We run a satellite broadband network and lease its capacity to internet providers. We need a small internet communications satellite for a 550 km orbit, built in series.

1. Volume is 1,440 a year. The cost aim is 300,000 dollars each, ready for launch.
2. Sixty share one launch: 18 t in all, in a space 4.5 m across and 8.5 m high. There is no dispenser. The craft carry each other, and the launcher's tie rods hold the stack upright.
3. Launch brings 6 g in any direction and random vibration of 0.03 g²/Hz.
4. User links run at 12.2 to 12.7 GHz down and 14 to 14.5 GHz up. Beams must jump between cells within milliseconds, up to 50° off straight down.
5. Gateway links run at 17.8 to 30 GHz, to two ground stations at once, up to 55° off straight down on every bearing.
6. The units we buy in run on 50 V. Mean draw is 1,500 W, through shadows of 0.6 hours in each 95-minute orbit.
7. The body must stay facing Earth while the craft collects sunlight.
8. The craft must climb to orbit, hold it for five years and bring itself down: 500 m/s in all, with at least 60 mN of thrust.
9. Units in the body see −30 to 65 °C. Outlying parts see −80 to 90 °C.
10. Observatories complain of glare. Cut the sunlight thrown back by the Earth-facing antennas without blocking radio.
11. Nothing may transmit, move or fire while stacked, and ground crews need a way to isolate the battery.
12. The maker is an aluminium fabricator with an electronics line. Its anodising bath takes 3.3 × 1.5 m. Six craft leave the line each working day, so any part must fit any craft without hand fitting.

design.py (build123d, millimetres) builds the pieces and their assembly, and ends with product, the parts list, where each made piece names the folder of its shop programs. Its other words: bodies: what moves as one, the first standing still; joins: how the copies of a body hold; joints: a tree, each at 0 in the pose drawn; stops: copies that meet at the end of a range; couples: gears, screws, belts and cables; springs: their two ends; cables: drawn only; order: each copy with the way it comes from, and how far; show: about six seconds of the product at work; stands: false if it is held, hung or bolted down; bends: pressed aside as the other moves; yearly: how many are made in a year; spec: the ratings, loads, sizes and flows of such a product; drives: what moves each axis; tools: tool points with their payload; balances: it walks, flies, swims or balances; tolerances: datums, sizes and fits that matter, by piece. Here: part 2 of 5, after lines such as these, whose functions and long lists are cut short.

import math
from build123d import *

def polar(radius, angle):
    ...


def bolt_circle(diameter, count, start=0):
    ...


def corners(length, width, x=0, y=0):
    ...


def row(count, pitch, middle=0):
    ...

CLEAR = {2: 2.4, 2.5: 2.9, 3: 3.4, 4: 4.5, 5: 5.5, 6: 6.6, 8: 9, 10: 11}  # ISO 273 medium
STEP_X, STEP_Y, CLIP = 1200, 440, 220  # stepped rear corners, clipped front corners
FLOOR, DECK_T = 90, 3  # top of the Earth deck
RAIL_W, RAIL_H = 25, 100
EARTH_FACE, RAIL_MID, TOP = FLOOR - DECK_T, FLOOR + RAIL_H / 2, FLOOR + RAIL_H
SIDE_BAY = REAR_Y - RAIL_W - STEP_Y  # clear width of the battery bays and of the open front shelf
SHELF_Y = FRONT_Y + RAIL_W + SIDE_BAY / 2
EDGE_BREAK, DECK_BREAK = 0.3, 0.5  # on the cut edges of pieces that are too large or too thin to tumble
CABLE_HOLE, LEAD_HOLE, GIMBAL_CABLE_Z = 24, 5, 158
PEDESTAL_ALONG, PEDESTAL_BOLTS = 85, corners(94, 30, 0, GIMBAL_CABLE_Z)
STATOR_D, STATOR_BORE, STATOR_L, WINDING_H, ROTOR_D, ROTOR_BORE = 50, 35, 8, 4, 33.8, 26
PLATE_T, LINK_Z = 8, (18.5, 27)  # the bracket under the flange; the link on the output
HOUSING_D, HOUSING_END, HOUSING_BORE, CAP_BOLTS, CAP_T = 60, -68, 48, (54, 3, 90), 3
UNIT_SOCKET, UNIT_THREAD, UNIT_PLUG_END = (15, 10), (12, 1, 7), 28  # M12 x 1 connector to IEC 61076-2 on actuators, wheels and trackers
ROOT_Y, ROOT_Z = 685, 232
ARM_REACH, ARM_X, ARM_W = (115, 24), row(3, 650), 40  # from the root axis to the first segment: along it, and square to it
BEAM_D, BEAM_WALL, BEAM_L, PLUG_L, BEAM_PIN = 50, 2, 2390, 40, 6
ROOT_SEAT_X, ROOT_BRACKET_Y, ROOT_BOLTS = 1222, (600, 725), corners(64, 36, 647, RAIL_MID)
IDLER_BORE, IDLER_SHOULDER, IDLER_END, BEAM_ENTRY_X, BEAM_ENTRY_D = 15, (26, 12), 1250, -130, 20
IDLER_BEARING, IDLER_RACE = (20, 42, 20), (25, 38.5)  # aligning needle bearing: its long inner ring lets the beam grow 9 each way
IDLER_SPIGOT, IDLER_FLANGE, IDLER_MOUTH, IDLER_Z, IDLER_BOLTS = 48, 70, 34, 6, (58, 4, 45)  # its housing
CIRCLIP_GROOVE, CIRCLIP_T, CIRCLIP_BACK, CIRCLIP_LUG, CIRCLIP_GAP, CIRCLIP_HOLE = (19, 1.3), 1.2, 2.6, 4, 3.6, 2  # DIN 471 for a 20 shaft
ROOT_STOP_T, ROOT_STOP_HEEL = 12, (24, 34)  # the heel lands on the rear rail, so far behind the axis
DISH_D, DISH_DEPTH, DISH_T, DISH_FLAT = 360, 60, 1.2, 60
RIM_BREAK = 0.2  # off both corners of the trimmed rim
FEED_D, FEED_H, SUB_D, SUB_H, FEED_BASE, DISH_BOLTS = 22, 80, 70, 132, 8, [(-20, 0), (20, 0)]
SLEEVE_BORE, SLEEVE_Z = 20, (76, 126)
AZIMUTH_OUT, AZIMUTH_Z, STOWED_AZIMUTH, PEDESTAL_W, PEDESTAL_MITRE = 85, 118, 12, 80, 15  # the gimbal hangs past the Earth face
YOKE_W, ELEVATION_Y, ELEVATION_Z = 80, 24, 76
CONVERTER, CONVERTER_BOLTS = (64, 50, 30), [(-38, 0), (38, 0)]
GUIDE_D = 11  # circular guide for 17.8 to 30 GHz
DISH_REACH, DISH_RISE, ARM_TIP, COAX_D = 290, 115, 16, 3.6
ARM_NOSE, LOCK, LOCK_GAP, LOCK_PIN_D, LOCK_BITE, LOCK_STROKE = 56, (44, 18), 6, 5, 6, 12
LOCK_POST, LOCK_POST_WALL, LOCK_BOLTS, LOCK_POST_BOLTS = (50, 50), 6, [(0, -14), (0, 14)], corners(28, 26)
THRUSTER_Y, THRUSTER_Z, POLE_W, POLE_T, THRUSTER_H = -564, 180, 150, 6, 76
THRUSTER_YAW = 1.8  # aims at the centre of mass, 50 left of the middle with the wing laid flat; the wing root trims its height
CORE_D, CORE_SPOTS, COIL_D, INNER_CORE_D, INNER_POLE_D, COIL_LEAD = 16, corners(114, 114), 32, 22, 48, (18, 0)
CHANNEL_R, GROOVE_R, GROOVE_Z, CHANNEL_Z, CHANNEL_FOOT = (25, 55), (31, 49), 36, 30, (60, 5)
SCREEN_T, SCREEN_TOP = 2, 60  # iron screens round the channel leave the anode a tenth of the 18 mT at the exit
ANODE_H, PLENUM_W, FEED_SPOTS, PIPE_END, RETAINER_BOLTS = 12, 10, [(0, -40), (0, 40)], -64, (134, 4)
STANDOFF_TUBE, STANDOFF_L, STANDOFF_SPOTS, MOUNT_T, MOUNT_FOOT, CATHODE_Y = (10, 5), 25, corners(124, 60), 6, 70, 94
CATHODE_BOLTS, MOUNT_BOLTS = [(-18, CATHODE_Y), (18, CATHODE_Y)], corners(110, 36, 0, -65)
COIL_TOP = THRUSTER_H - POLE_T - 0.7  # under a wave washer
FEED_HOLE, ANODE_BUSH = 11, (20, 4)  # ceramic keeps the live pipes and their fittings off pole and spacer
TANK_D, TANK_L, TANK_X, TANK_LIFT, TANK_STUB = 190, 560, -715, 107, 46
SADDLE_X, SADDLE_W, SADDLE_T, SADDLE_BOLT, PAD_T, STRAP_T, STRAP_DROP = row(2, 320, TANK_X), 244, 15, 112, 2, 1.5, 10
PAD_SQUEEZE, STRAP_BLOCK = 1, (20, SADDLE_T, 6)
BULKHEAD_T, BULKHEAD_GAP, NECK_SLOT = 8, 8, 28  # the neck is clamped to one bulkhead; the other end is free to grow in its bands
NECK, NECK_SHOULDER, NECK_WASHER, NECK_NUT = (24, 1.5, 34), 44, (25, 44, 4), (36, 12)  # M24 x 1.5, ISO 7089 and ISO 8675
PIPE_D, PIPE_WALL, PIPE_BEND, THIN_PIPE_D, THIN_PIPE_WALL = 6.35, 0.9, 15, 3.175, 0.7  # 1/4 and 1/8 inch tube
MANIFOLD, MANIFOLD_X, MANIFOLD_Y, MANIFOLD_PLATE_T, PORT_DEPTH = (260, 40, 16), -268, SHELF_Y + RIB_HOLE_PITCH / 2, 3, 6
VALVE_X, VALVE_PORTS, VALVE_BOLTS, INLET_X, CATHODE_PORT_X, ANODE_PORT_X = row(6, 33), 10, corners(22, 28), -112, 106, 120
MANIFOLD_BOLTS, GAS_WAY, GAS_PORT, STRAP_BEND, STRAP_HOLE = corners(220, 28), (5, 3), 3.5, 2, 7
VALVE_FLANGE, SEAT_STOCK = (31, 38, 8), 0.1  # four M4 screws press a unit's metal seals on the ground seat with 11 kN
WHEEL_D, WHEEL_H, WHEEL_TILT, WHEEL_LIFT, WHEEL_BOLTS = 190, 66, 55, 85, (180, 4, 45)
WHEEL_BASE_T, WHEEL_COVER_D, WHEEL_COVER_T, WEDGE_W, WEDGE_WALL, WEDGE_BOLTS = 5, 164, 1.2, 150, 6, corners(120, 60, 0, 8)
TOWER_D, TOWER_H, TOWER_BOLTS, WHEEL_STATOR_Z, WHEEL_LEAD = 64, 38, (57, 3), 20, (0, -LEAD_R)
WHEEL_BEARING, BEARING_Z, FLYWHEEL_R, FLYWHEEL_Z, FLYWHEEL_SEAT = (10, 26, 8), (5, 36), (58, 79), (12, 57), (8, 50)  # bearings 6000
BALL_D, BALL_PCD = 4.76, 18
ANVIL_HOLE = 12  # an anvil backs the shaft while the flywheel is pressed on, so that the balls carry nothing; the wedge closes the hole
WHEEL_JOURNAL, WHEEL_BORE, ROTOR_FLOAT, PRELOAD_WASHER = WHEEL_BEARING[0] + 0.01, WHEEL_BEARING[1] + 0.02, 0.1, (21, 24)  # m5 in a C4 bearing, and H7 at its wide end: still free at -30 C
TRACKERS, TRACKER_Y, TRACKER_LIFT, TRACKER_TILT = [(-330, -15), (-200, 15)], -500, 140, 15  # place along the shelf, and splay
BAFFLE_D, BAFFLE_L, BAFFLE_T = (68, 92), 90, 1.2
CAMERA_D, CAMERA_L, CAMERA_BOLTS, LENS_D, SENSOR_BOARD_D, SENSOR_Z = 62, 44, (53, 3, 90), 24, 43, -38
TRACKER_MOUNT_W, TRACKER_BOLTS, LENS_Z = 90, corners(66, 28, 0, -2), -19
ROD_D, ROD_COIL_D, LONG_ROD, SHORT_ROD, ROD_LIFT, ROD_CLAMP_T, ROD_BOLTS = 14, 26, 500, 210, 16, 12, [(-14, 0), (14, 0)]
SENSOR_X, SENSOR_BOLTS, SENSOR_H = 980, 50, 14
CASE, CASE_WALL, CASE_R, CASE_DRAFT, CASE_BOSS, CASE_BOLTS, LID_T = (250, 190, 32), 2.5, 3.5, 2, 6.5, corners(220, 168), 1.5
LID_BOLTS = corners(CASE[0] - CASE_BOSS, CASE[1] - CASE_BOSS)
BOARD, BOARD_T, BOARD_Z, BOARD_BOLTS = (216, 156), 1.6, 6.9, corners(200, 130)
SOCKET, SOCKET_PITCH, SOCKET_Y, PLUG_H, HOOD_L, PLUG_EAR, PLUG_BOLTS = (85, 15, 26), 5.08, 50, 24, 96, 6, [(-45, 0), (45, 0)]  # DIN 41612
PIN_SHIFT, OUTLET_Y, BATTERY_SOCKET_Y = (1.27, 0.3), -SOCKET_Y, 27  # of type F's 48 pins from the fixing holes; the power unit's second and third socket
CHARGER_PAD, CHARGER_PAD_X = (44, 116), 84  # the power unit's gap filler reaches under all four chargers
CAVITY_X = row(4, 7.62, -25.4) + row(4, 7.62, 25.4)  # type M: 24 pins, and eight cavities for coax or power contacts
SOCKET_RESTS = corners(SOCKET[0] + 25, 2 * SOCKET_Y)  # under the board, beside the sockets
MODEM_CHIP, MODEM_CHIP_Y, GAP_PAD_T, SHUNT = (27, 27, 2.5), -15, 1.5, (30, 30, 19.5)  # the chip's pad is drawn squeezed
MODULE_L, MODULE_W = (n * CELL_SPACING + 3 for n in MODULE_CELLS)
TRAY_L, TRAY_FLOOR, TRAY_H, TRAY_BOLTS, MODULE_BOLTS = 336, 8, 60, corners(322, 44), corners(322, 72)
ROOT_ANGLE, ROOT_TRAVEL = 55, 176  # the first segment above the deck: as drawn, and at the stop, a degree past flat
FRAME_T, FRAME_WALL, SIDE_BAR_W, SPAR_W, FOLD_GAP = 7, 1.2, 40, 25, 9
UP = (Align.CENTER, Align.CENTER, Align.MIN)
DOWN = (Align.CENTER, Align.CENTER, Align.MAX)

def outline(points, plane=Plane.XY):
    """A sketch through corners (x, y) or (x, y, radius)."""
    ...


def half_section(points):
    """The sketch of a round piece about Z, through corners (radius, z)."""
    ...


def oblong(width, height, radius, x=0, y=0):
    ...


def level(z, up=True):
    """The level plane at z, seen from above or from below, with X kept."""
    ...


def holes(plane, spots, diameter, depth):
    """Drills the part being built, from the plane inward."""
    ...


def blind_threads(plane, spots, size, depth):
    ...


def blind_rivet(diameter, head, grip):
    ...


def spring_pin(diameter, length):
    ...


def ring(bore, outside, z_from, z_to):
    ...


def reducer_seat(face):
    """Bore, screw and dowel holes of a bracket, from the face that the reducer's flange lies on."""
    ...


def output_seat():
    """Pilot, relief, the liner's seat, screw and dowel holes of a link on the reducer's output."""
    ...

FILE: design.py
# Wing root

def root_bracket_section():
    """Out along the root axis and up from it: foot, jog and upright."""
    foot, jog, bottom, top = STEP_X - ROOT_SEAT_X, 170 - ROOT_Z, 108 - ROOT_Z, 40
    return [(foot, bottom, 1), (foot + PLATE_T, bottom, 1), (foot + PLATE_T, jog, 3), (PLATE_T, jog, 6), (PLATE_T, top, 1), (0, top, 1), (0, jog + PLATE_T, 3), (foot, jog + PLATE_T, 6)]


def root_bracket(side):
    """Z points inboard along the root axis, X up."""
    near, far = sorted(side * (y - ROOT_Y) for y in ROOT_BRACKET_Y)
    with BuildPart(mode=Mode.PRIVATE) as bracket:
        extrude(outline([(-out, up, r) for out, up, r in root_bracket_section()], Plane.ZX.offset(near)), far - near, dir=(0, 1, 0))
        holes(level(ROOT_SEAT_X - STEP_X), [(z - ROOT_Z, side * (y - ROOT_Y)) for y, z in ROOT_BOLTS], CLEAR[6], PLATE_T)
    return bracket.part


def make_drive_bracket():
    with BuildPart() as bracket:
        add(root_bracket(1))
        reducer_seat(level(0))
    return bracket.part


def make_idler_bracket():
    with BuildPart() as bracket:
        add(root_bracket(-1))
        holes(level(0), [(0, 0)], IDLER_SPIGOT, PLATE_T)
        holes(level(0), bolt_circle(*IDLER_BOLTS), 4, PLATE_T)
    return bracket.part


def make_root_beam():
    with BuildPart() as beam:
        with BuildSketch(Plane.YZ):
            Circle(BEAM_D / 2)
            Circle(BEAM_D / 2 - BEAM_WALL, mode=Mode.SUBTRACT)
        extrude(amount=BEAM_L / 2, both=True)
        holes(Plane.XZ.offset(BEAM_D / 2), [(x, 0) for x in ARM_X + row(2, BEAM_L - PLUG_L)], BEAM_PIN, BEAM_D)
        holes(Plane.XZ, [(BEAM_ENTRY_X, 0)], BEAM_ENTRY_D, BEAM_D)
    return beam.part


def make_drive_plug():
    plug, end = BEAM_D / 2 - BEAM_WALL - 0.1, LINK_Z[1] + PLUG_L
    with BuildPart() as cup:
        revolve(half_section([(0, LINK_Z[0]), (BEAM_D / 2, LINK_Z[0]), (BEAM_D / 2, LINK_Z[1]), (plug, LINK_Z[1]), (plug, end - 1), (plug - 1, end), (20.3, end), (20.3, LINK_Z[1]), (0, LINK_Z[1])]), Axis.Z)
        output_seat()
        holes(Plane.XZ.offset(BEAM_D / 2), [(0, end - PLUG_L / 2)], BEAM_PIN, BEAM_D)
    return cup.part


CIRCLIP_Z = IDLER_SHOULDER[1] + IDLER_RACE[1] + 0.1


def make_idler_plug():
    plug, journal, bore, end = BEAM_D / 2 - BEAM_WALL - 0.1, IDLER_BEARING[0] / 2 - 0.04, IDLER_BORE / 2, IDLER_END - BEAM_L / 2
    collar, shoulder = IDLER_SHOULDER[0] / 2, IDLER_SHOULDER[1]
    with BuildPart() as stub:  # hollow for the wing's cables
        revolve(half_section([(bore, -6), (18, -6), (18, -PLUG_L), (plug - 1, -PLUG_L), (plug, 1 - PLUG_L), (plug, 0), (BEAM_D / 2, 0), (BEAM_D / 2, 4), (collar, shoulder - 2), (collar, shoulder),
                              (journal, shoulder), (journal, end - 1), (journal - 0.5, end), (bore + 1, end), (bore, end - 1)]), Axis.Z)
        add(ring(CIRCLIP_GROOVE[0], BEAM_D, CIRCLIP_Z, CIRCLIP_Z + CIRCLIP_GROOVE[1]), mode=Mode.SUBTRACT)
        holes(Plane.XZ.offset(BEAM_D / 2), [(0, -PLUG_L / 2)], BEAM_PIN, BEAM_D)
    return stub.part


def make_idler_housing():
    seat, spigot, flange, mouth = IDLER_BEARING[1] / 2 + 0.02, IDLER_SPIGOT / 2 - 0.03, IDLER_FLANGE / 2, IDLER_MOUTH / 2
    floor, back = IDLER_Z - IDLER_BEARING[2], -2 * PLATE_T
    with BuildPart() as housing:  # the rings are bonded: a press fit of steel and aluminium would bind or let go as it warms and cools
        revolve(half_section([(mouth, back), (flange - 0.5, back), (flange, back + 0.5), (flange, -PLATE_T), (spigot, -PLATE_T), (spigot, IDLER_Z - 0.5), (spigot - 0.5, IDLER_Z),
                              (seat + 0.5, IDLER_Z), (seat, IDLER_Z - 0.5), (seat, floor), (mouth, floor)]), Axis.Z)
        holes(level(-PLATE_T), bolt_circle(*IDLER_BOLTS), CLEAR[4], PLATE_T)
    return housing.part


def make_idler_bearing_outer_ring():
    with BuildPart() as race:  # its needles and its spherical seat are left out
        add(ring(IDLER_RACE[0] + 0.04, IDLER_BEARING[1], IDLER_Z - IDLER_BEARING[2], IDLER_Z))
        chamfer(race.edges().filter_by(GeomType.CIRCLE), 0.8)
    return race.part


def make_idler_bearing_inner_ring():
    with BuildPart() as race:
        add(ring(IDLER_BEARING[0], IDLER_RACE[0], 0, IDLER_RACE[1]))
        chamfer(race.edges().filter_by(GeomType.CIRCLE), 0.3)
    return race.part


def make_idler_circlip():
    floor, eye = CIRCLIP_GROOVE[0] / 2, (CIRCLIP_GAP + CIRCLIP_LUG) / 2
    with BuildPart() as clip:
        with BuildSketch():
            with Locations((0, 0.2 * CIRCLIP_BACK)):  # it thins toward its lugs
                Circle(floor + 0.8 * CIRCLIP_BACK)
            Rectangle(CIRCLIP_GAP + 2 * CIRCLIP_LUG, 2 * floor, align=(Align.CENTER, Align.MAX))
            Circle(floor + CIRCLIP_LUG, mode=Mode.INTERSECT)
            Circle(floor, mode=Mode.SUBTRACT)
            Rectangle(CIRCLIP_GAP, 2 * floor, align=(Align.CENTER, Align.MAX), mode=Mode.SUBTRACT)
        extrude(amount=CIRCLIP_T)
        holes(level(CIRCLIP_T), [(x, -math.sqrt((floor + CIRCLIP_LUG / 2) ** 2 - eye ** 2)) for x in (-eye, eye)], CIRCLIP_HOLE, CIRCLIP_T)
    return clip.part


def root_arm_section():
    spar, face = ARM_REACH[0] + FOLD_GAP, ARM_REACH[1] + FRAME_T / 2
    with BuildSketch(Plane.YZ, mode=Mode.PRIVATE) as section:
        Circle(BEAM_D / 2 + 5)
        add(outline([(-14, 25), (24, 12), (34, face - 5, 8), (spar, face - 5, 1), (spar, face, 0.5), (spar + SPAR_W, face), (spar + SPAR_W, face + 4, 1), (0, face + 4, 12)]))
        fillet(section.vertices().sort_by_distance((BEAM_D / 2, 14, 0))[0], 2)
        Circle(BEAM_D / 2 + 0.25, mode=Mode.SUBTRACT)
    return section.sketch


def make_root_arm():
    with BuildPart() as arm:
        extrude(root_arm_section(), ARM_W / 2, both=True)
        holes(Plane.XZ.offset(BEAM_D / 2 + 6), [(0, 0)], BEAM_PIN, BEAM_D + 12)
        holes(level(ARM_REACH[1] + FRAME_T / 2 + 4), [(x, ARM_REACH[0] + FOLD_GAP + SPAR_W / 2) for x in row(2, ARM_W / 2)], 4.1, 4)
    return arm.part


def make_root_stop():
    (near, far), rail = ROOT_STOP_HEEL, TOP - ROOT_Z
    with BuildPart() as stop:
        with BuildSketch():
            Circle(BEAM_D / 2 + 5)
            add(outline([(0, -20), (near, rail, 1), (far, rail, 1), (28, 0)]))
            Circle(BEAM_D / 2 + 0.25, mode=Mode.SUBTRACT)
        extrude(amount=ROOT_STOP_T)
        holes(Plane(Rot(0, 0, -ROOT_TRAVEL) * Pos(BEAM_D, 0, ROOT_STOP_T / 2) * Rot(0, 90, 0)), [(0, 0)], BEAM_PIN, 2 * BEAM_D)
    return stop.part


def make_arm_pin():
    return spring_pin(BEAM_PIN, BEAM_D + 10)


def make_plug_pin():
    return spring_pin(BEAM_PIN, BEAM_D)


def make_arm_rivet():
    return blind_rivet(4, 8, 4 + FRAME_WALL)


# Gimbals and dishes

PEDESTAL_SECTION = [(-42, 0, 1), (-42, -PLATE_T, 1), (AZIMUTH_OUT - PLATE_T, -PLATE_T, 5), (AZIMUTH_OUT - PLATE_T, -68, 1), (AZIMUTH_OUT, -68, 1), (AZIMUTH_OUT, 0, 1)]
YOKE_SECTION = [(-28, LINK_Z[0], 1), (ELEVATION_Y + PLATE_T, LINK_Z[0], 3), (ELEVATION_Y + PLATE_T, ELEVATION_Z + 40, 1), (ELEVATION_Y, ELEVATION_Z + 40, 1), (ELEVATION_Y, LINK_Z[1], 3), (-28, LINK_Z[1], 1)]
DISH_ARM = [(27, -27, 26), (27, 27, 60), (-62, 192, 50), (-122, 192, 60), (-222, 156, 20), (46 - DISH_REACH, DISH_RISE, 2), (-ARM_NOSE - DISH_REACH, DISH_RISE, 1),  # it arches over the corner rail
            (-ARM_NOSE - DISH_REACH, DISH_RISE - ARM_TIP, 4), (-226, DISH_RISE - ARM_TIP, 20), (-181, 152, 8), (-100, 152, 20), (-27, 27, 60), (-27, -27, 26)]
ARM_MIDDLE, ELEVATION_SEAT = sum(LINK_Z) / 2, Pos(0, ELEVATION_Y + PLATE_T, ELEVATION_Z) * Rot(-90, 0, 0)


def make_pedestal():
    half, flare, foot = PEDESTAL_W / 2, AZIMUTH_OUT * math.tan(math.radians(PEDESTAL_MITRE)), Plane.XZ.offset(PLATE_T - AZIMUTH_OUT)
    with BuildPart() as pedestal:  # Z points to Earth; its sides taper to let the dish arm by
        extrude(outline(PEDESTAL_SECTION, Plane.YZ), PEDESTAL_W, both=True)
        extrude(outline([(flare - half, -AZIMUTH_OUT), (half - flare, -AZIMUTH_OUT), (half + flare, AZIMUTH_OUT), (-half - flare, AZIMUTH_OUT)]), RAIL_H, both=True, mode=Mode.INTERSECT)
        reducer_seat(level(0))
        holes(foot, [(x, AZIMUTH_Z - z) for x, z in PEDESTAL_BOLTS], CLEAR[6], PLATE_T)
        holes(foot, [(0, AZIMUTH_Z - GIMBAL_CABLE_Z)], CABLE_HOLE, PLATE_T)
    return pedestal.part


def make_yoke():
    with BuildPart() as yoke:
        extrude(outline(YOKE_SECTION, Plane.YZ), YOKE_W / 2, both=True)
        output_seat()
        reducer_seat(Plane(ELEVATION_SEAT))
    return yoke.part


def make_right_dish_arm():
    with BuildPart() as arm:
        extrude(outline(DISH_ARM, Plane.XY.offset(LINK_Z[0])), LINK_Z[1] - LINK_Z[0], dir=(0, 0, 1))
        chamfer(arm.edges().filter_by(Plane.XY), EDGE_BREAK)
        output_seat()
        blind_threads(Plane((-DISH_REACH, DISH_RISE, ARM_MIDDLE), x_dir=(1, 0, 0), z_dir=(0, 1, 0)), CONVERTER_BOLTS, 4, 9)
        holes(Plane((-ARM_NOSE - DISH_REACH, DISH_RISE - ARM_TIP / 2, ARM_MIDDLE), z_dir=(-1, 0, 0)), [(0, 0)], LOCK_PIN_D + 0.2, LOCK_BITE + 3)
    return arm.part


def make_left_dish_arm():
    with BuildPart() as arm:
        add(make_right_dish_arm())
        mirror(about=Plane.YZ, mode=Mode.REPLACE)
    return arm.part


def make_dish_transceiver():
    with BuildPart() as case:
        extrude(outline(oblong(*CONVERTER[:2], 3)), CONVERTER[2])
        extrude(outline(oblong(86, 14, 3)), 4)
        holes(level(4), CONVERTER_BOLTS, CLEAR[4], 4)
        holes(level(CONVERTER[2]), DISH_BOLTS, 4, 9)
        holes(level(CONVERTER[2]), [(0, 0)], GUIDE_D, 15)
    return case.part


LOCK_POST_SECTION, LOCK_POST_VOID = oblong(*LOCK_POST, 1), oblong(*[side - 2 * LOCK_POST_WALL for side in LOCK_POST], 1)


def make_lock_post():
    with BuildPart() as post:
        extrude(outline(LOCK_POST_SECTION, Plane.YZ), LOCK[0] / 2, both=True)
        extrude(outline(LOCK_POST_VOID, Plane.YZ), LOCK[0] / 2, both=True, mode=Mode.SUBTRACT)
        holes(level(LOCK_POST[1] / 2), LOCK_BOLTS, 4, LOCK_POST_WALL)
        holes(level(-LOCK_POST[1] / 2, up=False), LOCK_POST_BOLTS, 4, LOCK_POST_WALL)
    return post.part


def make_launch_lock():
    length, side = LOCK
    with BuildPart() as case:
        Box(length, side, side, align=UP)
        extrude(outline(oblong(length, 2 * side + 2, 3)), 4)
        holes(level(4), LOCK_BOLTS, CLEAR[4], 4)
        holes(Plane.YZ.offset(length / 2), [(0, side / 2)], LOCK_PIN_D + 0.06, 20 + LOCK_STROKE)
    return case.part


def make_lock_pin():
    with BuildPart() as pin:
        with BuildSketch(Plane.YZ.offset(LOCK[0] / 2 - 20)):
            with Locations((0, LOCK[1] / 2)):
                Circle(LOCK_PIN_D / 2)
        extrude(amount=20 + LOCK_GAP + LOCK_BITE)
        chamfer(pin.edges().sort_by(Axis.X)[-1], 0.8)
    return pin.part


def dish_height(radius):
    """The paraboloid above its flat centre."""
    return DISH_DEPTH * (radius ** 2 - (DISH_FLAT / 2) ** 2) / (DISH_D / 2) ** 2


def make_reflector():
    face = [(r, dish_height(r)) for r in range(DISH_FLAT // 2, DISH_D // 2 + 1, 25)]
    slopes = [0] + [math.atan(8 * DISH_DEPTH * r / DISH_D ** 2) for r, z in face[1:]]
    back = [(r + DISH_T * math.sin(a), z - DISH_T * math.cos(a)) for (r, z), a in zip(face, slopes)]
    hole = FEED_D / 2 + 0.25
    with BuildPart() as dish:
        with BuildSketch(Plane.XZ):
            with BuildLine():
                Spline(*face)
                Line(face[-1], back[-1])
                Spline(*back)
                Polyline(back[0], (hole, -DISH_T), (hole, 0), face[0])
            make_face()
        revolve(axis=Axis.Z)
        Cylinder(back[-1][0] - RIM_BREAK, 2 * (face[-1][1] - RIM_BREAK), mode=Mode.INTERSECT)
        holes(level(0), DISH_BOLTS, CLEAR[4], DISH_T)
    return dish.part


def make_feed_horn():
    top, guide, seat = FEED_BASE + FEED_H, GUIDE_D / 2, SLEEVE_BORE / 2 - 0.05
    with BuildPart() as horn:
        revolve(half_section([(guide, 0), (DISH_FLAT / 2 - 1, 0), (DISH_FLAT / 2 - 1, FEED_BASE), (FEED_D / 2, FEED_BASE), (FEED_D / 2, SLEEVE_Z[0]), (seat, SLEEVE_Z[0]), (seat, top - 0.5), (seat - 0.5, top),
                              (8.5, top), (guide, top - 20)]), Axis.Z)
        holes(level(FEED_BASE), DISH_BOLTS, CLEAR[4], FEED_BASE)
    return horn.part


def make_feed_sleeve():
    return ring(SLEEVE_BORE, FEED_D, *SLEEVE_Z)


def sub_height(radius):
    """Cassegrain's hyperboloid above the horn's base: its foci are the horn's mouth and the dish's focus, and its rim lies on the ray to the dish's rim."""
    flat, mouth = FEED_BASE + DISH_T, FEED_BASE + FEED_H
    focus = flat + dish_height(0) + DISH_D ** 2 / (16 * DISH_DEPTH)
    rim = focus - (focus - flat - dish_height(DISH_D / 2)) * SUB_D / DISH_D
    a, c = (math.hypot(SUB_D / 2, rim - mouth) - math.hypot(SUB_D / 2, focus - rim)) / 2, (focus - mouth) / 2
    return mouth + c + a * math.sqrt(1 + radius ** 2 / (c ** 2 - a ** 2))


def make_subreflector():
    face = [(r, sub_height(r)) for r in range(0, SUB_D // 2 + 1, 5)]
    with BuildPart() as plate:
        with BuildSketch(Plane.XZ):
            with BuildLine():
                Spline(*face)
                Polyline(face[-1], (SUB_D / 2, SUB_H - 0.5), (SUB_D / 2 - 0.5, SUB_H), (0, SUB_H), face[0])
            make_face()
        revolve(axis=Axis.Z)
        add(ring(SLEEVE_BORE - 0.1, SLEEVE_BORE + 3.9, face[0][1], SLEEVE_Z[1]), mode=Mode.SUBTRACT)  # the sleeve's groove
    return plate.part


# Propulsion

def pole_plate():
    with BuildPart(mode=Mode.PRIVATE) as plate:
        extrude(outline(oblong(POLE_W, POLE_W, 16)), POLE_T)
        holes(level(POLE_T), CORE_SPOTS, CLEAR[6], POLE_T)
    return plate.part


def make_rear_pole():
    with BuildPart() as pole:
        add(pole_plate())
        holes(level(POLE_T), [(0, 0), COIL_LEAD], CLEAR[6], POLE_T)
        holes(level(POLE_T), FEED_SPOTS, FEED_HOLE, POLE_T)
        holes(level(POLE_T), bolt_circle(*RETAINER_BOLTS), 4, POLE_T)
        holes(level(POLE_T), STANDOFF_SPOTS, 4, POLE_T)
    return pole.part


def make_front_pole():
    with BuildPart() as pole:
        add(pole_plate())
        holes(level(POLE_T), [(0, 0)], 2 * CHANNEL_R[1] + 2, POLE_T)
    return pole.part


def make_anode_bush():
    bore, sleeve, (flange, thick) = PIPE_D / 2 + 0.2, FEED_HOLE / 2 - 0.2, ANODE_BUSH
    with BuildPart() as bush:
        revolve(half_section([(bore, -thick), (flange / 2, -thick), (flange / 2, 0), (sleeve, 0), (sleeve, CHANNEL_Z - 0.5), (bore, CHANNEL_Z - 0.5)]), Axis.Z)
    return bush.part


def make_outer_core():
    with BuildPart() as core:
        with Locations((0, 0, POLE_T)):
            Cylinder(CORE_D / 2, THRUSTER_H - 2 * POLE_T, align=UP)
        blind_threads(level(THRUSTER_H - POLE_T), [(0, 0)], 6, 12)
        blind_threads(level(POLE_T, up=False), [(0, 0)], 6, 12)
    return core.part


def make_inner_core():
    with BuildPart() as core:
        revolve(half_section([(0, POLE_T), (INNER_CORE_D / 2, POLE_T), (INNER_CORE_D / 2, THRUSTER_H - POLE_T), (INNER_POLE_D / 2, THRUSTER_H - POLE_T), (INNER_POLE_D / 2, THRUSTER_H), (0, THRUSTER_H)]), Axis.Z)
        blind_threads(level(POLE_T, up=False), [(0, 0)], 6, 12)
    return core.part


def make_inner_screen():
    bore, outside, floor = INNER_CORE_D / 2 + 0.1, INNER_POLE_D / 2, POLE_T + SCREEN_T
    with BuildPart() as cup:  # the inner coil presses it on the rear pole
        revolve(half_section([(bore, POLE_T), (outside, POLE_T), (outside, SCREEN_TOP), (outside - SCREEN_T, SCREEN_TOP), (outside - SCREEN_T, floor), (bore, floor)]), Axis.Z)
        holes(level(floor), [COIL_LEAD], CLEAR[6], SCREEN_T)
    return cup.part


def make_outer_screen():
    skirt, sleeve, ledge, hem = CHANNEL_FOOT[0] + 0.2, CHANNEL_R[1] + 0.5, CHANNEL_Z + CHANNEL_FOOT[1], POLE_T + 0.2
    with BuildPart() as screen:  # its step bears on the channel's foot, and its skirt stops just short of the rear pole
        revolve(half_section([(skirt, hem), (skirt + SCREEN_T, hem), (skirt + SCREEN_T, ledge + SCREEN_T), (sleeve + SCREEN_T, ledge + SCREEN_T), (sleeve + SCREEN_T, SCREEN_TOP), (sleeve, SCREEN_TOP),
                              (sleeve, ledge), (skirt, ledge)]), Axis.Z)
    return screen.part


def coil(core, outside, z_from, z_to):
    bore, cheek, wire = core / 2 + 0.1, outside / 2, outside / 2 - 1
    with BuildPart(mode=Mode.PRIVATE) as bobbin:
        revolve(half_section([(bore, z_from), (cheek, z_from), (cheek, z_from + 2), (wire, z_from + 2), (wire, z_to - 2), (cheek, z_to - 2), (cheek, z_to), (bore, z_to)]), Axis.Z)
    return bobbin.part


def make_outer_coil():
    return coil(CORE_D, COIL_D, POLE_T, COIL_TOP)


def make_inner_coil():
    with BuildPart() as bobbin:  # its leads leave by a ceramic spigot through the rear pole
        add(coil(INNER_CORE_D, INNER_POLE_D - 2 * SCREEN_T - 1, POLE_T + SCREEN_T, COIL_TOP))
        with Locations((*COIL_LEAD, POLE_T + SCREEN_T)):
            Cylinder(3, POLE_T + SCREEN_T + 1, align=DOWN)
    return bobbin.part


def coil_washer(core):
    return ring(core + 0.4, core + 8, COIL_TOP, THRUSTER_H - POLE_T + 0.1)


def make_outer_coil_washer():
    return coil_washer(CORE_D)


def make_inner_coil_washer():
    return coil_washer(INNER_CORE_D)


def make_channel_spacer():
    with BuildPart() as spacer:
        add(ring(2 * CHANNEL_R[0], 2 * CHANNEL_FOOT[0], POLE_T, CHANNEL_Z))
        holes(level(CHANNEL_Z), FEED_SPOTS, FEED_HOLE, CHANNEL_Z)
    return spacer.part


def make_discharge_channel():
    (inner, outer), (near, far), (foot, high) = CHANNEL_R, GROOVE_R, CHANNEL_FOOT
    with BuildPart() as channel:
        revolve(half_section([(inner, CHANNEL_Z), (foot, CHANNEL_Z), (foot, CHANNEL_Z + high), (outer, CHANNEL_Z + high), (outer, THRUSTER_H), (far, THRUSTER_H), (far, GROOVE_Z), (near, GROOVE_Z), (near, THRUSTER_H), (inner, THRUSTER_H)]), Axis.Z)
        holes(level(GROOVE_Z), FEED_SPOTS, PIPE_D + 0.45, GROOVE_Z)
    return channel.part


def make_retaining_ring():
    with BuildPart() as clamp:  # its ears spring, so that 400 N on each screw doesn't crack the ceramic
        with BuildSketch():
            Circle(CHANNEL_FOOT[0] + 4)
            with PolarLocations(RETAINER_BOLTS[0] / 2 - 1, RETAINER_BOLTS[1]):
                Circle(8)
            Circle(CHANNEL_R[1] + SCREEN_T + 1, mode=Mode.SUBTRACT)
        extrude(amount=3)
        holes(level(3), bolt_circle(*RETAINER_BOLTS), CLEAR[4], 3)
    return clamp.part


def make_anode():
    with BuildPart() as anode:
        add(ring(2 * GROOVE_R[0] + 2, 2 * GROOVE_R[1] - 2, 0, ANODE_H))
        add(ring(sum(GROOVE_R) - PLENUM_W, sum(GROOVE_R) + PLENUM_W, ANODE_H / 2, ANODE_H), mode=Mode.SUBTRACT)
        holes(level(ANODE_H / 2), FEED_SPOTS, PIPE_D + 0.05, ANODE_H)
    return anode.part


def make_anode_plate():
    with BuildPart() as plate:
        add(ring(2 * GROOVE_R[0] + 2, 2 * GROOVE_R[1] - 2, 0, 1))
        holes(level(1), bolt_circle(sum(GROOVE_R), 24, 7.5), 1.5, 1)
    return plate.part


def make_feed_pipe():
    return ring(PIPE_D - 2 * PIPE_WALL, PIPE_D, -10 - ANODE_BUSH[1], GROOVE_Z + ANODE_H / 2)


def ferrule_end():
    """The nut of a 1/4 inch compression fitting, and the bore that it swages onto a feed pipe."""
    with BuildSketch(Plane.XY.offset(-14 - ANODE_BUSH[1]), mode=Mode.PRIVATE) as nut:
        RegularPolygon(8, 6, major_radius=False)
    extrude(nut.sketch, 12)
    holes(level(-ANODE_BUSH[1]), [(0, 0)], PIPE_D - 0.04, 11)


def make_gas_isolator():
    pipe, bore = PIPE_D / 2, PIPE_D / 2 - PIPE_WALL
    with BuildPart() as isolator:
        revolve(half_section([(bore, PIPE_END), (pipe, PIPE_END), (pipe, -44), (7.5, -44), (7.5, -ANODE_BUSH[1]), (bore, -ANODE_BUSH[1])]), Axis.Z)
        ferrule_end()
    return isolator.part


def make_anode_terminal():
    with BuildPart() as terminal:
        revolve(half_section([(0, PIPE_END), (3, PIPE_END), (3, -44), (7.5, -44), (7.5, -ANODE_BUSH[1]), (0, -ANODE_BUSH[1])]), Axis.Z)
        ferrule_end()
    return terminal.part


def make_hollow_cathode():
    back, pipe = -STANDOFF_L, THIN_PIPE_D / 2
    with BuildPart() as cathode:
        revolve(half_section([(0, PIPE_END), (pipe, PIPE_END), (pipe, -40), (7, -40), (7, back), (12, back), (12, THRUSTER_H), (8, THRUSTER_H + 8), (2, THRUSTER_H + 8), (0, THRUSTER_H + 4)]), Axis.Z)
        extrude(outline(oblong(48, 26, 6), Plane.XY.offset(back)), 7)
        holes(level(THRUSTER_H + 8), [(0, 0)], 1.8, THRUSTER_H + 8 - PIPE_END)
        holes(level(back + 7), [(x, 0) for x, y in CATHODE_BOLTS], 4, 7)
    return cathode.part


def make_thermal_standoff():
    return ring(*STANDOFF_TUBE[::-1], -STANDOFF_L, 0)


MOUNT_FLOOR = FLOOR - THRUSTER_Z
MOUNT_SECTION = [(MOUNT_FLOOR, -STANDOFF_L, 1), (MOUNT_FLOOR, -STANDOFF_L - MOUNT_FOOT, 1), (MOUNT_FLOOR + PLATE_T, -STANDOFF_L - MOUNT_FOOT, 1),
                 (MOUNT_FLOOR + PLATE_T, -STANDOFF_L - MOUNT_T, 6), (CATHODE_Y + 16, -STANDOFF_L - MOUNT_T, 1), (CATHODE_Y + 16, -STANDOFF_L, 1)]


def make_thruster_mount():
    face = level(-STANDOFF_L)
    with BuildPart() as mount:
        extrude(outline(MOUNT_SECTION, Plane.YZ), POLE_W / 2, both=True)
        holes(face, STANDOFF_SPOTS + CATHODE_BOLTS, CLEAR[4], MOUNT_T)
        holes(face, FEED_SPOTS, 25, MOUNT_T)
        holes(face, [(0, CATHODE_Y)], 20, MOUNT_T)
        holes(Plane.XZ.offset(-MOUNT_FLOOR), MOUNT_BOLTS, 4, PLATE_T)
    return mount.part


def make_krypton_tank():
    radius, half, pipe, wall, shoulder, neck = TANK_D / 2, TANK_L / 2, PIPE_D / 2, 9, NECK_SHOULDER / 2, NECK[0] / 2
    boss = [(shoulder, 0), (shoulder, BULKHEAD_GAP), (neck, BULKHEAD_GAP), (neck, NECK[2]), (pipe, NECK[2]), (pipe, TANK_STUB), (pipe - PIPE_WALL, TANK_STUB), (pipe - PIPE_WALL, -wall)]
    with BuildPart() as tank:
        revolve(half_section([(0, -half), (radius, -half, 72), (radius, half, 72), *[(r, half + z) for r, z in boss], (radius - wall, half - wall, 72 - wall), (radius - wall, wall - half, 72 - wall), (0, wall - half)]), Axis.Z)
    return tank.part


def make_tank_saddle():
    top = -STRAP_DROP - STRAP_T
    with BuildPart() as saddle:
        with BuildSketch():
            add(outline([(-SADDLE_W / 2, -TANK_LIFT, 4), (SADDLE_W / 2, -TANK_LIFT, 4), (SADDLE_W / 2, top), (-SADDLE_W / 2, top)]))
            Circle(TANK_D / 2 + PAD_T, mode=Mode.SUBTRACT)
            with Locations((-96, -80), (96, -80)):
                Circle(16, mode=Mode.SUBTRACT)
        extrude(amount=SADDLE_T)
        blind_threads(Plane((0, top, SADDLE_T / 2), x_dir=(1, 0, 0), z_dir=(0, 1, 0)), [(x, 0) for x in row(2, 2 * SADDLE_BOLT)], 6, 12)
        blind_threads(Plane((0, -TANK_LIFT, SADDLE_T / 2), x_dir=(1, 0, 0), z_dir=(0, -1, 0)), [(x, 0) for x in row(2, 136)], 4, 9)
    return saddle.part


def make_tank_pad():
    return ring(TANK_D, TANK_D + 2 * (PAD_T + PAD_SQUEEZE), 0, SADDLE_T)  # drawn free: strap and saddle squeeze it by a third

def make_tank_bulkhead():
    half, rail, crest, slot = SIDE_BAY / 2, RAIL_H - 2, TANK_LIFT + NECK_SHOULDER / 2 + 8, NECK_SLOT / 2
    right = [(half, 0, 1), (half, rail, 2), (70, rail, 10), (36, crest, 6), (slot, crest, 3), (slot, TANK_LIFT - slot, slot - 1)]
    with BuildPart() as plate:
        extrude(outline(right + [(-x, y, r) for x, y, r in reversed(right)]), BULKHEAD_T)
    return plate.part


def make_neck_washer():
    return ring(*NECK_WASHER[:2], 0, NECK_WASHER[2])


def make_neck_nut():
    with BuildPart() as nut:
        with BuildSketch():
            RegularPolygon(NECK_NUT[0] / 2, 6, major_radius=False)
            Circle(NECK[0] / 2, mode=Mode.SUBTRACT)
        extrude(amount=NECK_NUT[1])
    return nut.part


def make_strap_block():
    with BuildPart() as block:  # carries the screw's pull to the strap's bend
        Box(*STRAP_BLOCK, align=UP)
        holes(level(STRAP_BLOCK[2]), [(0, 0)], CLEAR[6], STRAP_BLOCK[2])
    return block.part


def make_tank_strap():
    inner, outer, end, t = TANK_D / 2 + PAD_T, TANK_D / 2 + PAD_T + STRAP_T, SADDLE_W / 2, STRAP_T
    with BuildPart() as strap:
        with BuildSketch():
            Circle(outer)
            Circle(inner, mode=Mode.SUBTRACT)
            split(bisect_by=Plane.ZX)
            for side in (-1, 1):
                add(outline([(side * inner, 0), (side * inner, -STRAP_DROP - t, STRAP_BEND + t), (side * end, -STRAP_DROP - t), (side * end, -STRAP_DROP), (side * outer, -STRAP_DROP, STRAP_BEND), (side * outer, 0)]))
        extrude(amount=SADDLE_T)
        chamfer(strap.edges().filter_by(Plane.XY), EDGE_BREAK)
        holes(Plane.XZ.offset(STRAP_DROP + t), [(x, SADDLE_T / 2) for x in row(2, 2 * SADDLE_BOLT)], STRAP_HOLE, t)
    return strap.part


GAS_WAYS = list(zip([INLET_X] + [x + VALVE_PORTS / 2 for x in VALVE_X], [x - VALVE_PORTS / 2 for x in VALVE_X] + [ANODE_PORT_X]))


def make_gas_manifold():
    top, height = level(MANIFOLD[2]), MANIFOLD[2]
    with BuildPart() as block:
        Box(*MANIFOLD, align=UP)
        with BuildSketch():  # ways from valve to valve, closed by the plate
            for start, end in GAS_WAYS:
                with Locations(((start + end) / 2, 0)):
                    SlotCenterToCenter(end - start, GAS_WAY[0])
        extrude(amount=GAS_WAY[1], mode=Mode.SUBTRACT)
        holes(top, [(x, 0) for ends in GAS_WAYS for x in ends], GAS_PORT, height)
        holes(top, [(INLET_X, 0), (ANODE_PORT_X, 0)], PIPE_D + 0.15, PORT_DEPTH + 1)
        holes(top, [(CATHODE_PORT_X, 0)], THIN_PIPE_D + 0.075, height)
        blind_threads(top, [(middle + x, y) for middle in VALVE_X for x, y in VALVE_BOLTS], 4, 9.5)
        blind_threads(level(0, up=False), MANIFOLD_BOLTS, 4, 6)
    return block.part


def make_manifold_plate():
    with BuildPart() as plate:
        Box(*MANIFOLD[:2], MANIFOLD_PLATE_T, align=UP)
        holes(level(MANIFOLD_PLATE_T), MANIFOLD_BOLTS, CLEAR[4], MANIFOLD_PLATE_T)
    return plate.part


def gas_unit(diameter, height):
    with BuildPart() as unit:
        extrude(outline(oblong(*VALVE_FLANGE[:2], 4)), VALVE_FLANGE[2])
        revolve(half_section([(0, 4), (diameter / 2, 4), (diameter / 2, height - 8), (4, height - 6), (4, height), (0, height)]), Axis.Z)
        holes(level(VALVE_FLANGE[2]), VALVE_BOLTS, CLEAR[4], VALVE_FLANGE[2])
        extrude(outline(oblong(VALVE_PORTS + 5, 5, 2)), 3, mode=Mode.SUBTRACT)
    return unit.part


def make_fill_valve():
    return gas_unit(14, 36)


def make_pressure_transducer():
    return gas_unit(18, 44)


def make_gas_filter():
    return gas_unit(20, 30)


def make_latch_valve():
    return gas_unit(24, 44)


def make_gas_regulator():
    return gas_unit(24, 56)


def make_flow_valve():
    return gas_unit(22, 44)


PORT_Z = FLOOR + MANIFOLD_PLATE_T + MANIFOLD[2] - PORT_DEPTH
TANK_Z = FLOOR + TANK_LIFT
LOOP_X, LOOP_Y, LOOP_Z = row(2, 40, MANIFOLD_X + INLET_X), -360, (150, 285)  # a loop lets the tank's line follow the tank
TANK_LINE = [(MANIFOLD_X + INLET_X, MANIFOLD_Y, PORT_Z), (MANIFOLD_X + INLET_X, MANIFOLD_Y, LOOP_Z[0]), *[(LOOP_X[0], LOOP_Y, z) for z in LOOP_Z], (LOOP_X[1], SHELF_Y, LOOP_Z[1]),
             (LOOP_X[1], SHELF_Y, TANK_Z), (TANK_X + TANK_L / 2 + TANK_STUB, SHELF_Y, TANK_Z)]
LINE_TURN = (-(MANIFOLD_Y - THRUSTER_Y) * math.tan(math.radians(THRUSTER_YAW)), MANIFOLD_Y)
LINE_END = tuple(Vector(0, THRUSTER_Y) + polar(-PIPE_END, 90 + THRUSTER_YAW))[:2]
ANODE_LINE, CATHODE_LINE = ([(MANIFOLD_X + x, MANIFOLD_Y, PORT_Z), (MANIFOLD_X + x, MANIFOLD_Y, THRUSTER_Z + up), (*LINE_TURN, THRUSTER_Z + up), (*LINE_END, THRUSTER_Z + up)]
                            for x, up in ((ANODE_PORT_X, FEED_SPOTS[1][1]), (CATHODE_PORT_X, CATHODE_Y)))


def gas_line(path, diameter, wall):
    with BuildPart() as line:
        with BuildLine():
            FilletPolyline(*[Vector(p) - Vector(path[0]) for p in path], radius=PIPE_BEND)
        with BuildSketch():
            Circle(diameter / 2)
            Circle(diameter / 2 - wall, mode=Mode.SUBTRACT)
        sweep()
    return line.part


def make_tank_line():
    return gas_line(TANK_LINE, PIPE_D, PIPE_WALL)


def make_anode_line():
    return gas_line(ANODE_LINE, PIPE_D, PIPE_WALL)


def make_cathode_line():
    return gas_line(CATHODE_LINE, THIN_PIPE_D, THIN_PIPE_WALL)


# Attitude control

def wedge_section():
    def slope(along, depth=0):
        return tuple(Vector(0, WHEEL_LIFT) + polar(along, WHEEL_TILT) + polar(depth, WHEEL_TILT - 90))[:2]

    low, high, heel = slope(-WEDGE_W / 2), slope(WEDGE_W / 2), slope(WEDGE_W / 2, 14)
    near, far = slope(-WEDGE_W / 2 - 3, WEDGE_WALL), slope(WEDGE_W / 2 - 3, WEDGE_WALL)
    with BuildSketch(Plane.YZ, mode=Mode.PRIVATE) as section:
        add(outline([(low[0], 0, 1), (heel[0], 0, 1), (*heel, 1), (*high, 1), (*low, 1)]))
        add(outline([(near[0], WEDGE_WALL, 2), (heel[0] - 3, WEDGE_WALL, 2), (heel[0] - 3, heel[1] - 2, 1), (*far, 1), (*near, 2)]), mode=Mode.SUBTRACT)
    return section.sketch


WHEEL_SEAT = Pos(0, 0, WHEEL_LIFT) * Rot(WHEEL_TILT, 0, 0)


def make_wheel_wedge():
    with BuildPart() as wedge:
        extrude(wedge_section(), WEDGE_W / 2, both=True)
        holes(Plane(WHEEL_SEAT), bolt_circle(*WHEEL_BOLTS), 4, WEDGE_WALL)
        holes(Plane(WHEEL_SEAT), [WHEEL_LEAD], UNIT_SOCKET[0] + 3, WEDGE_WALL)
        holes(level(WEDGE_WALL), WEDGE_BOLTS, 4, WEDGE_WALL)
    return wedge.part


def make_wheel_base():
    bearing, seat, bore = WHEEL_BORE / 2, STATOR_D / 2 + 0.025, HOUSING_BORE / 2
    lower, upper = BEARING_Z[0], BEARING_Z[0] + WHEEL_BEARING[2]
    with BuildPart() as base:
        revolve(half_section([(ANVIL_HOLE / 2, 0), (WHEEL_D / 2, 0), (WHEEL_D / 2, WHEEL_BASE_T), (TOWER_D / 2 + 2, WHEEL_BASE_T), (TOWER_D / 2, WHEEL_BASE_T + 2), (TOWER_D / 2, TOWER_H), (seat + 0.4, TOWER_H), (seat, TOWER_H - 0.4),
                              (seat, WHEEL_STATOR_Z), (bore, WHEEL_STATOR_Z), (bore, upper), (bearing + 0.4, upper), (bearing, upper - 0.4), (bearing, lower), (11, lower), (11, 3), (ANVIL_HOLE / 2, 3)]), Axis.Z)
        holes(level(WHEEL_BASE_T), bolt_circle(*WHEEL_BOLTS), CLEAR[4], WHEEL_BASE_T)
        holes(level(WHEEL_BASE_T), [(WEDGE_W / 2 + 3, 0)], CLEAR[4], WHEEL_BASE_T)  # vent
        holes(level(upper), [WHEEL_LEAD], LEAD_HOLE, upper)
        blind_threads(level(TOWER_H), bolt_circle(*TOWER_BOLTS), 3, 6)
    return base.part


def make_wheel_shaft():
    journal, rotor, seat = WHEEL_JOURNAL / 2, ROTOR_BORE / 2 - 0.015, FLYWHEEL_SEAT[0] / 2 + 0.015
    low, collar, top = BEARING_Z[0], WHEEL_STATOR_Z - 2, FLYWHEEL_Z[1] - 0.5
    with BuildPart() as shaft:
        revolve(half_section([(0, low), (journal - 0.4, low), (journal, low + 0.4), (journal, low + WHEEL_BEARING[2]), (7, low + WHEEL_BEARING[2]), (7, collar - 3), (15, collar - 3), (15, collar), (rotor, collar),
                              (rotor, collar + 11.5), (rotor - 0.5, collar + 12), (7, collar + 12), (7, BEARING_Z[1]), (journal, BEARING_Z[1]), (journal, FLYWHEEL_SEAT[1] - 0.3), (journal - 0.2, FLYWHEEL_SEAT[1]),
                              (seat, FLYWHEEL_SEAT[1]), (seat, top - 0.5), (seat - 0.3, top), (0, top)]), Axis.Z)
        blind_threads(level(top), [(0, 0)], 4, 9)
    return shaft.part


def make_bearing_inner_ring():
    bore, outside, width = WHEEL_BEARING
    with BuildPart() as race:  # with its balls
        add(ring(bore, BALL_PCD - 3, 0, width))
        with Locations((0, 0, width / 2)), PolarLocations(BALL_PCD / 2, 7, 20):
            Sphere(BALL_D / 2)
    return race.part


def make_bearing_outer_ring():
    bore, outside, width = WHEEL_BEARING
    with BuildPart() as race:
        add(ring(BALL_PCD + 3, outside, 0, width))
        with Locations((0, 0, width / 2)):
            Torus(BALL_PCD / 2, BALL_D / 2 + 0.04, mode=Mode.SUBTRACT)
    return race.part


def make_preload_washer():
    return ring(*PRELOAD_WASHER, 0, 1.1)


def make_bearing_cap():
    bearing, spigot, washer, race = WHEEL_BORE / 2, STATOR_D / 2 + 0.01, PRELOAD_WASHER[1] / 2 + 0.1, BEARING_Z[1] + WHEEL_BEARING[2]
    with BuildPart() as cap:  # a land round the wave washer stops the rotor in launch
        revolve(half_section([(bearing + 0.4, BEARING_Z[1]), (spigot - 0.3, BEARING_Z[1]), (spigot, BEARING_Z[1] + 0.3), (spigot, TOWER_H), (TOWER_D / 2, TOWER_H), (TOWER_D / 2, TOWER_H + 3), (22, TOWER_H + 3),
                              (17, race + 4), (10, race + 4), (10, race + 1), (washer, race + 1), (washer, race + ROTOR_FLOAT), (bearing, race + ROTOR_FLOAT), (bearing, BEARING_Z[1] + 0.4)]), Axis.Z)
        holes(level(TOWER_H + 3), bolt_circle(*TOWER_BOLTS), CLEAR[3], 3)
    return cap.part


def make_flywheel():
    (inner, outer), (low, top), bore, seat = FLYWHEEL_R, FLYWHEEL_Z, FLYWHEEL_SEAT[0] / 2, FLYWHEEL_SEAT[1]
    with BuildPart() as wheel:  # balanced on its shaft by drilling the rim
        revolve(half_section([(bore + 0.4, seat), (inner - 2, seat), (inner, seat - 2), (inner, low), (outer - 1, low), (outer, low + 1), (outer, top - 1), (outer - 1, top), (bore, top), (bore, seat + 0.4)]), Axis.Z)
    return wheel.part


def make_flywheel_washer():
    return ring(4.3, 12, 0, 1)


WHEEL_COVER_FORM = [(0, 0), (WHEEL_COVER_D / 2, 0, 6), (WHEEL_COVER_D / 2, WHEEL_H - WHEEL_BASE_T, 2.5 + WHEEL_COVER_T), (WHEEL_D / 2, WHEEL_H - WHEEL_BASE_T)]


def make_wheel_cover():
    t, radius, depth = WHEEL_COVER_T, WHEEL_COVER_D / 2, WHEEL_H - WHEEL_BASE_T
    with BuildPart() as can:
        revolve(half_section([*WHEEL_COVER_FORM, (WHEEL_D / 2, depth - t), (radius + t, depth - t, 2.5), (radius + t, -t, 6 + t), (0, -t)]), Axis.Z)
        chamfer(can.edges().filter_by(GeomType.CIRCLE).group_by(SortBy.RADIUS)[-1], EDGE_BREAK)
        holes(level(depth), bolt_circle(*WHEEL_BOLTS), CLEAR[4], t)
    return can.part


TRACKER_SEAT = Pos(0, 0, TRACKER_LIFT) * Rot(90 - TRACKER_TILT, 0, 0)


def tracker_mount_section():
    lean, thick, top = math.tan(math.radians(TRACKER_TILT)), MOUNT_T / math.cos(math.radians(TRACKER_TILT)), TRACKER_LIFT + 34
    return [(-TRACKER_LIFT * lean, 0, 1), (22, 0, 1), (22, PLATE_T, 1), ((PLATE_T - TRACKER_LIFT) * lean + thick, PLATE_T, 4), (34 * lean + thick, top, 1), (34 * lean, top, 1)]


def make_tracker_mount():
    with BuildPart() as mount:
        extrude(outline(tracker_mount_section(), Plane.YZ), TRACKER_MOUNT_W / 2, both=True)
        holes(Plane(TRACKER_SEAT), [(0, 0)], LENS_D + 0.2, MOUNT_T)
        holes(Plane(TRACKER_SEAT), bolt_circle(*CAMERA_BOLTS), CLEAR[3], MOUNT_T)
        holes(level(PLATE_T), TRACKER_BOLTS, 4, PLATE_T)
    return mount.part


def make_tracker_body():
    front, back, lens, board = -MOUNT_T, -MOUNT_T - CAMERA_L, LENS_D / 2 + 0.02, SENSOR_BOARD_D / 2 + 0.5
    with BuildPart() as body:
        revolve(half_section([(board, back), (CAMERA_D / 2, back), (CAMERA_D / 2, front), (lens + 0.4, front), (lens, front - 0.4), (lens, LENS_Z), (lens - 2, LENS_Z), (lens - 2, LENS_Z - 2),
                              (board - 3, LENS_Z - 2), (board - 3, SENSOR_Z), (board, SENSOR_Z)]), Axis.Z)
        blind_threads(level(front), bolt_circle(*CAMERA_BOLTS), 3, 6)
        blind_threads(level(back, up=False), bolt_circle(*CAMERA_BOLTS), 3, 7)
    return body.part


def make_tracker_lens():
    with BuildPart() as lens:
        revolve(half_section([(0, LENS_Z), (LENS_D / 2, LENS_Z), (LENS_D / 2, 16), (LENS_D / 2 - 2, 16), (LENS_D / 2 - 2, 12), (0, 14)]), Axis.Z)
    return lens.part


def make_sensor_board():
    with BuildPart() as board:
        Cylinder(SENSOR_BOARD_D / 2, BOARD_T, align=UP)
    return board.part


def make_tracker_cap():
    with BuildPart() as cap:
        add(ring(LEAD_HOLE, CAMERA_D, 0, 2))
        holes(level(2), bolt_circle(*CAMERA_BOLTS), CLEAR[3], 2)
    return cap.part


BAFFLE_FORM = [(LENS_D / 2 + 0.5, 0), (BAFFLE_D[0] / 2, 0, 4), (BAFFLE_D[1] / 2, BAFFLE_L)]


def make_tracker_baffle():
    t, flare = BAFFLE_T, math.atan((BAFFLE_D[1] - BAFFLE_D[0]) / 2 / BAFFLE_L)
    with BuildPart() as baffle:
        revolve(half_section([*BAFFLE_FORM, (BAFFLE_D[1] / 2 + t * math.cos(flare), BAFFLE_L - t * math.sin(flare)), (BAFFLE_D[0] / 2 + t * math.tan(math.pi / 4 - flare / 2), -t, 4 + t), (LENS_D / 2 + 0.5, -t)]), Axis.Z)
        holes(level(0), bolt_circle(*CAMERA_BOLTS), CLEAR[3], t)
    return baffle.part


def rod_core(length):
    with BuildPart() as core:
        Cylinder(ROD_D / 2, length, align=UP)
    return core.part


def make_long_rod_core():
    return rod_core(LONG_ROD)


def make_short_rod_core():
    return rod_core(SHORT_ROD)


def make_long_rod_coil():
    return coil(ROD_D, ROD_COIL_D, 20, LONG_ROD - 20)


def make_short_rod_coil():
    return coil(ROD_D, ROD_COIL_D, 30, SHORT_ROD - 5)


def make_rod_block():
    with BuildPart() as block:
        extrude(outline([(-20, -ROD_LIFT, 1), (20, -ROD_LIFT, 1), (20, 0, 6), (9, 15, 4), (-9, 15, 4), (-20, 0, 6)]), ROD_CLAMP_T)
        holes(level(ROD_CLAMP_T), [(0, 0)], ROD_D + 0.1, ROD_CLAMP_T)
        blind_threads(Plane((0, -ROD_LIFT, ROD_CLAMP_T / 2), x_dir=(1, 0, 0), z_dir=(0, -1, 0)), ROD_BOLTS, 4, 9)
    return block.part


def make_rod_foot():
    with BuildPart() as foot:
        revolve(half_section([(ROD_D / 2 + 0.05, 0), (19, 0), (19, 14), (10, 25), (ROD_D / 2 + 0.05, 25)]), Axis.Z)
        blind_threads(level(0, up=False), ROD_BOLTS, 4, 9)
    return foot.part


def flanged_unit(top):
    with BuildPart() as unit:
        extrude(outline(oblong(SENSOR_BOLTS + 10, 24, 4)), 4)
        extrude(outline(oblong(36, 24, top)), SENSOR_H)
        holes(level(4), [(x, 0) for x in row(2, SENSOR_BOLTS)], CLEAR[4], 4)
    return unit.part


def make_navigation_antenna():
    return flanged_unit(8)


def make_sun_sensor():
    return flanged_unit(2)


# Avionics and battery

def drafted_block(rim, z_from):
    """A block with this outline at the case's rim, drafted toward its floor."""
    with BuildPart(mode=Mode.PRIVATE) as block:
        extrude(outline(rim, Plane.XY.offset(CASE[2])), CASE[2] - z_from, dir=(0, 0, -1), taper=CASE_DRAFT)
    return block.part


def case_room():
    boss = [(CASE_WALL, CASE_BOSS, 2.1), (CASE_BOSS, CASE_BOSS, 1.7), (CASE_BOSS, CASE_WALL, 2.1)]
    rim = [(i * (CASE[0] / 2 - x), j * (CASE[1] / 2 - y), r) for i, j in ((1, 1), (-1, 1), (-1, -1), (1, -1)) for x, y, r in boss[::i * j]]
    with BuildPart(mode=Mode.PRIVATE) as room:
        add(drafted_block(rim, CASE_WALL))
        with Locations(*CASE_BOLTS):
            Cone(5, 4.4, BOARD_Z, align=UP, mode=Mode.SUBTRACT)
        with Locations(*BOARD_BOLTS):
            Cone(4.2, 3.6, BOARD_Z, align=UP, mode=Mode.SUBTRACT)
        with Locations(*SOCKET_RESTS):
            Cone(3, 2.4, BOARD_Z, align=UP, mode=Mode.SUBTRACT)
        fillet(room.edges().group_by(Axis.Z)[0], 0.8)
    return room.part


def case_casting():
    with BuildPart(mode=Mode.PRIVATE) as casting:
        add(drafted_block(oblong(*CASE[:2], CASE_R), 0))
        fillet(casting.edges().group_by(Axis.Z)[0], 1.5)
        add(case_room(), mode=Mode.SUBTRACT)
    return casting.part


def make_avionics_case():
    with BuildPart() as case:
        add(case_casting())
        blind_threads(level(CASE[2]), LID_BOLTS, 3, 8)
        holes(level(BOARD_Z), CASE_BOLTS, 4, BOARD_Z)
        holes(level(BOARD_Z), BOARD_BOLTS, 3, BOARD_Z)
    return case.part


def lid(*sockets):
    with BuildPart() as sheet:
        extrude(outline(oblong(*CASE[:2], CASE_R)), LID_T)
        for y in sockets:
            extrude(outline(oblong(HOOD_L + 3, SOCKET[1] + 3, 2, 0, y)), LID_T, mode=Mode.SUBTRACT)
        holes(level(LID_T), LID_BOLTS, CLEAR[3], LID_T)
    return sheet.part


def make_avionics_lid():
    return lid(SOCKET_Y)


def make_power_lid():
    return lid(SOCKET_Y, BATTERY_SOCKET_Y, OUTLET_Y)


def avionics_board(type_f=(), type_m=(), power=CAVITY_X[:2]):
    """With the pin holes of its sockets, each given by its Y; the cavities that don't carry power carry coax."""
    top = level(BOARD_T)
    with BuildPart() as board:
        extrude(outline(oblong(*BOARD, 3)), BOARD_T)
        holes(top, BOARD_BOLTS, CLEAR[3], BOARD_T)
        holes(top, [(x, y) for x, _ in PLUG_BOLTS for y in (*type_f, *type_m)], 2.85, BOARD_T)
        for middle in (y + PIN_SHIFT[1] for y in type_f):
            holes(top, [(x, y) for x in row(16, SOCKET_PITCH, PIN_SHIFT[0]) for y in row(3, SOCKET_PITCH, middle)], 1.6, BOARD_T)
        for middle in (y + PIN_SHIFT[1] for y in type_m):
            coax = [spot for x in CAVITY_X if x not in power for spot in [(x, middle), *corners(SOCKET_PITCH, SOCKET_PITCH, x, middle)]]
            holes(top, [(x, y) for x in row(8, SOCKET_PITCH / 2) for y in row(3, SOCKET_PITCH / 2, middle)] + coax, 1, BOARD_T)
            for x in power:
                holes(top, [(x, middle)], 2.9, BOARD_T)
    return board.part


def make_modem_board():
    return avionics_board(type_m=[SOCKET_Y])


def make_motor_driver_board():
    return avionics_board(type_f=[SOCKET_Y])


def make_flight_computer_board():
    return avionics_board(type_m=[SOCKET_Y])


def make_gateway_converter_board():
    return avionics_board(type_m=[SOCKET_Y], power=())


def make_thruster_supply_board():
    return avionics_board(type_f=[SOCKET_Y])


def make_power_board():
    return avionics_board(type_f=[OUTLET_Y], type_m=[SOCKET_Y, BATTERY_SOCKET_Y], power=CAVITY_X)


def make_modem_chip():
    with BuildPart() as chip:
        Box(*MODEM_CHIP, align=UP)
    return chip.part


def make_gap_pad():
    with BuildPart() as pad:
        Box(*MODEM_CHIP[:2], GAP_PAD_T, align=UP)
    return pad.part


def make_board_thermal_pad():
    with BuildPart() as pad:  # dispensed in beads; the board is bedded in it wet, so that it cures to the gap and doesn't press
        extrude(outline(oblong(186, 112, 3, 0, -20)), BOARD_Z - CASE_WALL)
        holes(level(BOARD_Z), SOCKET_RESTS[::2], 8, BOARD_Z)
    return pad.part


def make_power_thermal_pad():
    with BuildPart() as pad:
        add(make_board_thermal_pad())
        extrude(outline(oblong(*CHARGER_PAD, 3, CHARGER_PAD_X, 0)), BOARD_Z - CASE_WALL)
        for y, spare in ((OUTLET_Y, 3), (BATTERY_SOCKET_Y, 8)):
            extrude(outline(oblong(HOOD_L + 24, SOCKET[1] + spare, 2, 0, y)), BOARD_Z, mode=Mode.SUBTRACT)
    return pad.part


def make_heat_shunt():
    with BuildPart() as block:
        Box(*SHUNT, align=DOWN)
    return block.part


def plug_nose(key):
    """Keyed by two cut corners."""
    return [(-39, -5), (39, -5), (39, 5 - key), (39 - key, 5), (key - 39, 5), (-39, 5 - key)]


def din_socket(key):
    with BuildPart() as socket:
        Box(HOOD_L, *SOCKET[1:], align=UP)
        for face in (level(SOCKET[2]), level(0, up=False)):
            holes(face, PLUG_BOLTS, 2.5, 6)
        extrude(outline(plug_nose(key), Plane.XY.offset(SOCKET[2] - 10)), 10, mode=Mode.SUBTRACT)
    return socket.part


def din_plug(key):
    with BuildPart() as plug:
        extrude(outline(oblong(SOCKET[0], SOCKET[1] + 1, 1)), PLUG_H)
        extrude(outline(oblong(HOOD_L, SOCKET[1] + 1, 3)), PLUG_EAR)
        holes(level(PLUG_EAR), PLUG_BOLTS, CLEAR[2.5], PLUG_EAR)
        extrude(outline([(x - math.copysign(0.1, x), y - math.copysign(0.1, y)) for x, y in plug_nose(key)]), -9)
    return plug.part


def make_box_socket():
    return din_socket(3)


def make_box_plug():
    return din_plug(3)


def make_radio_socket():
    return din_socket(5)


def make_radio_plug():
    return din_plug(5)


def make_gateway_socket():
    return din_socket(9)


def make_gateway_plug():
    return din_plug(9)


def make_power_socket():
    return din_socket(7)


def make_power_plug():
    return din_plug(7)


def make_battery_socket():
    return din_socket(1)


def make_battery_plug():
    return din_plug(1)


TRAY_HALF = [(MODULE_W / 2 + 4, 0, 1), (MODULE_W / 2 + 4, TRAY_H, 1), (MODULE_W / 2 + 1, TRAY_H, 1), (MODULE_W / 2 + 1, TRAY_FLOOR, 0.8)]
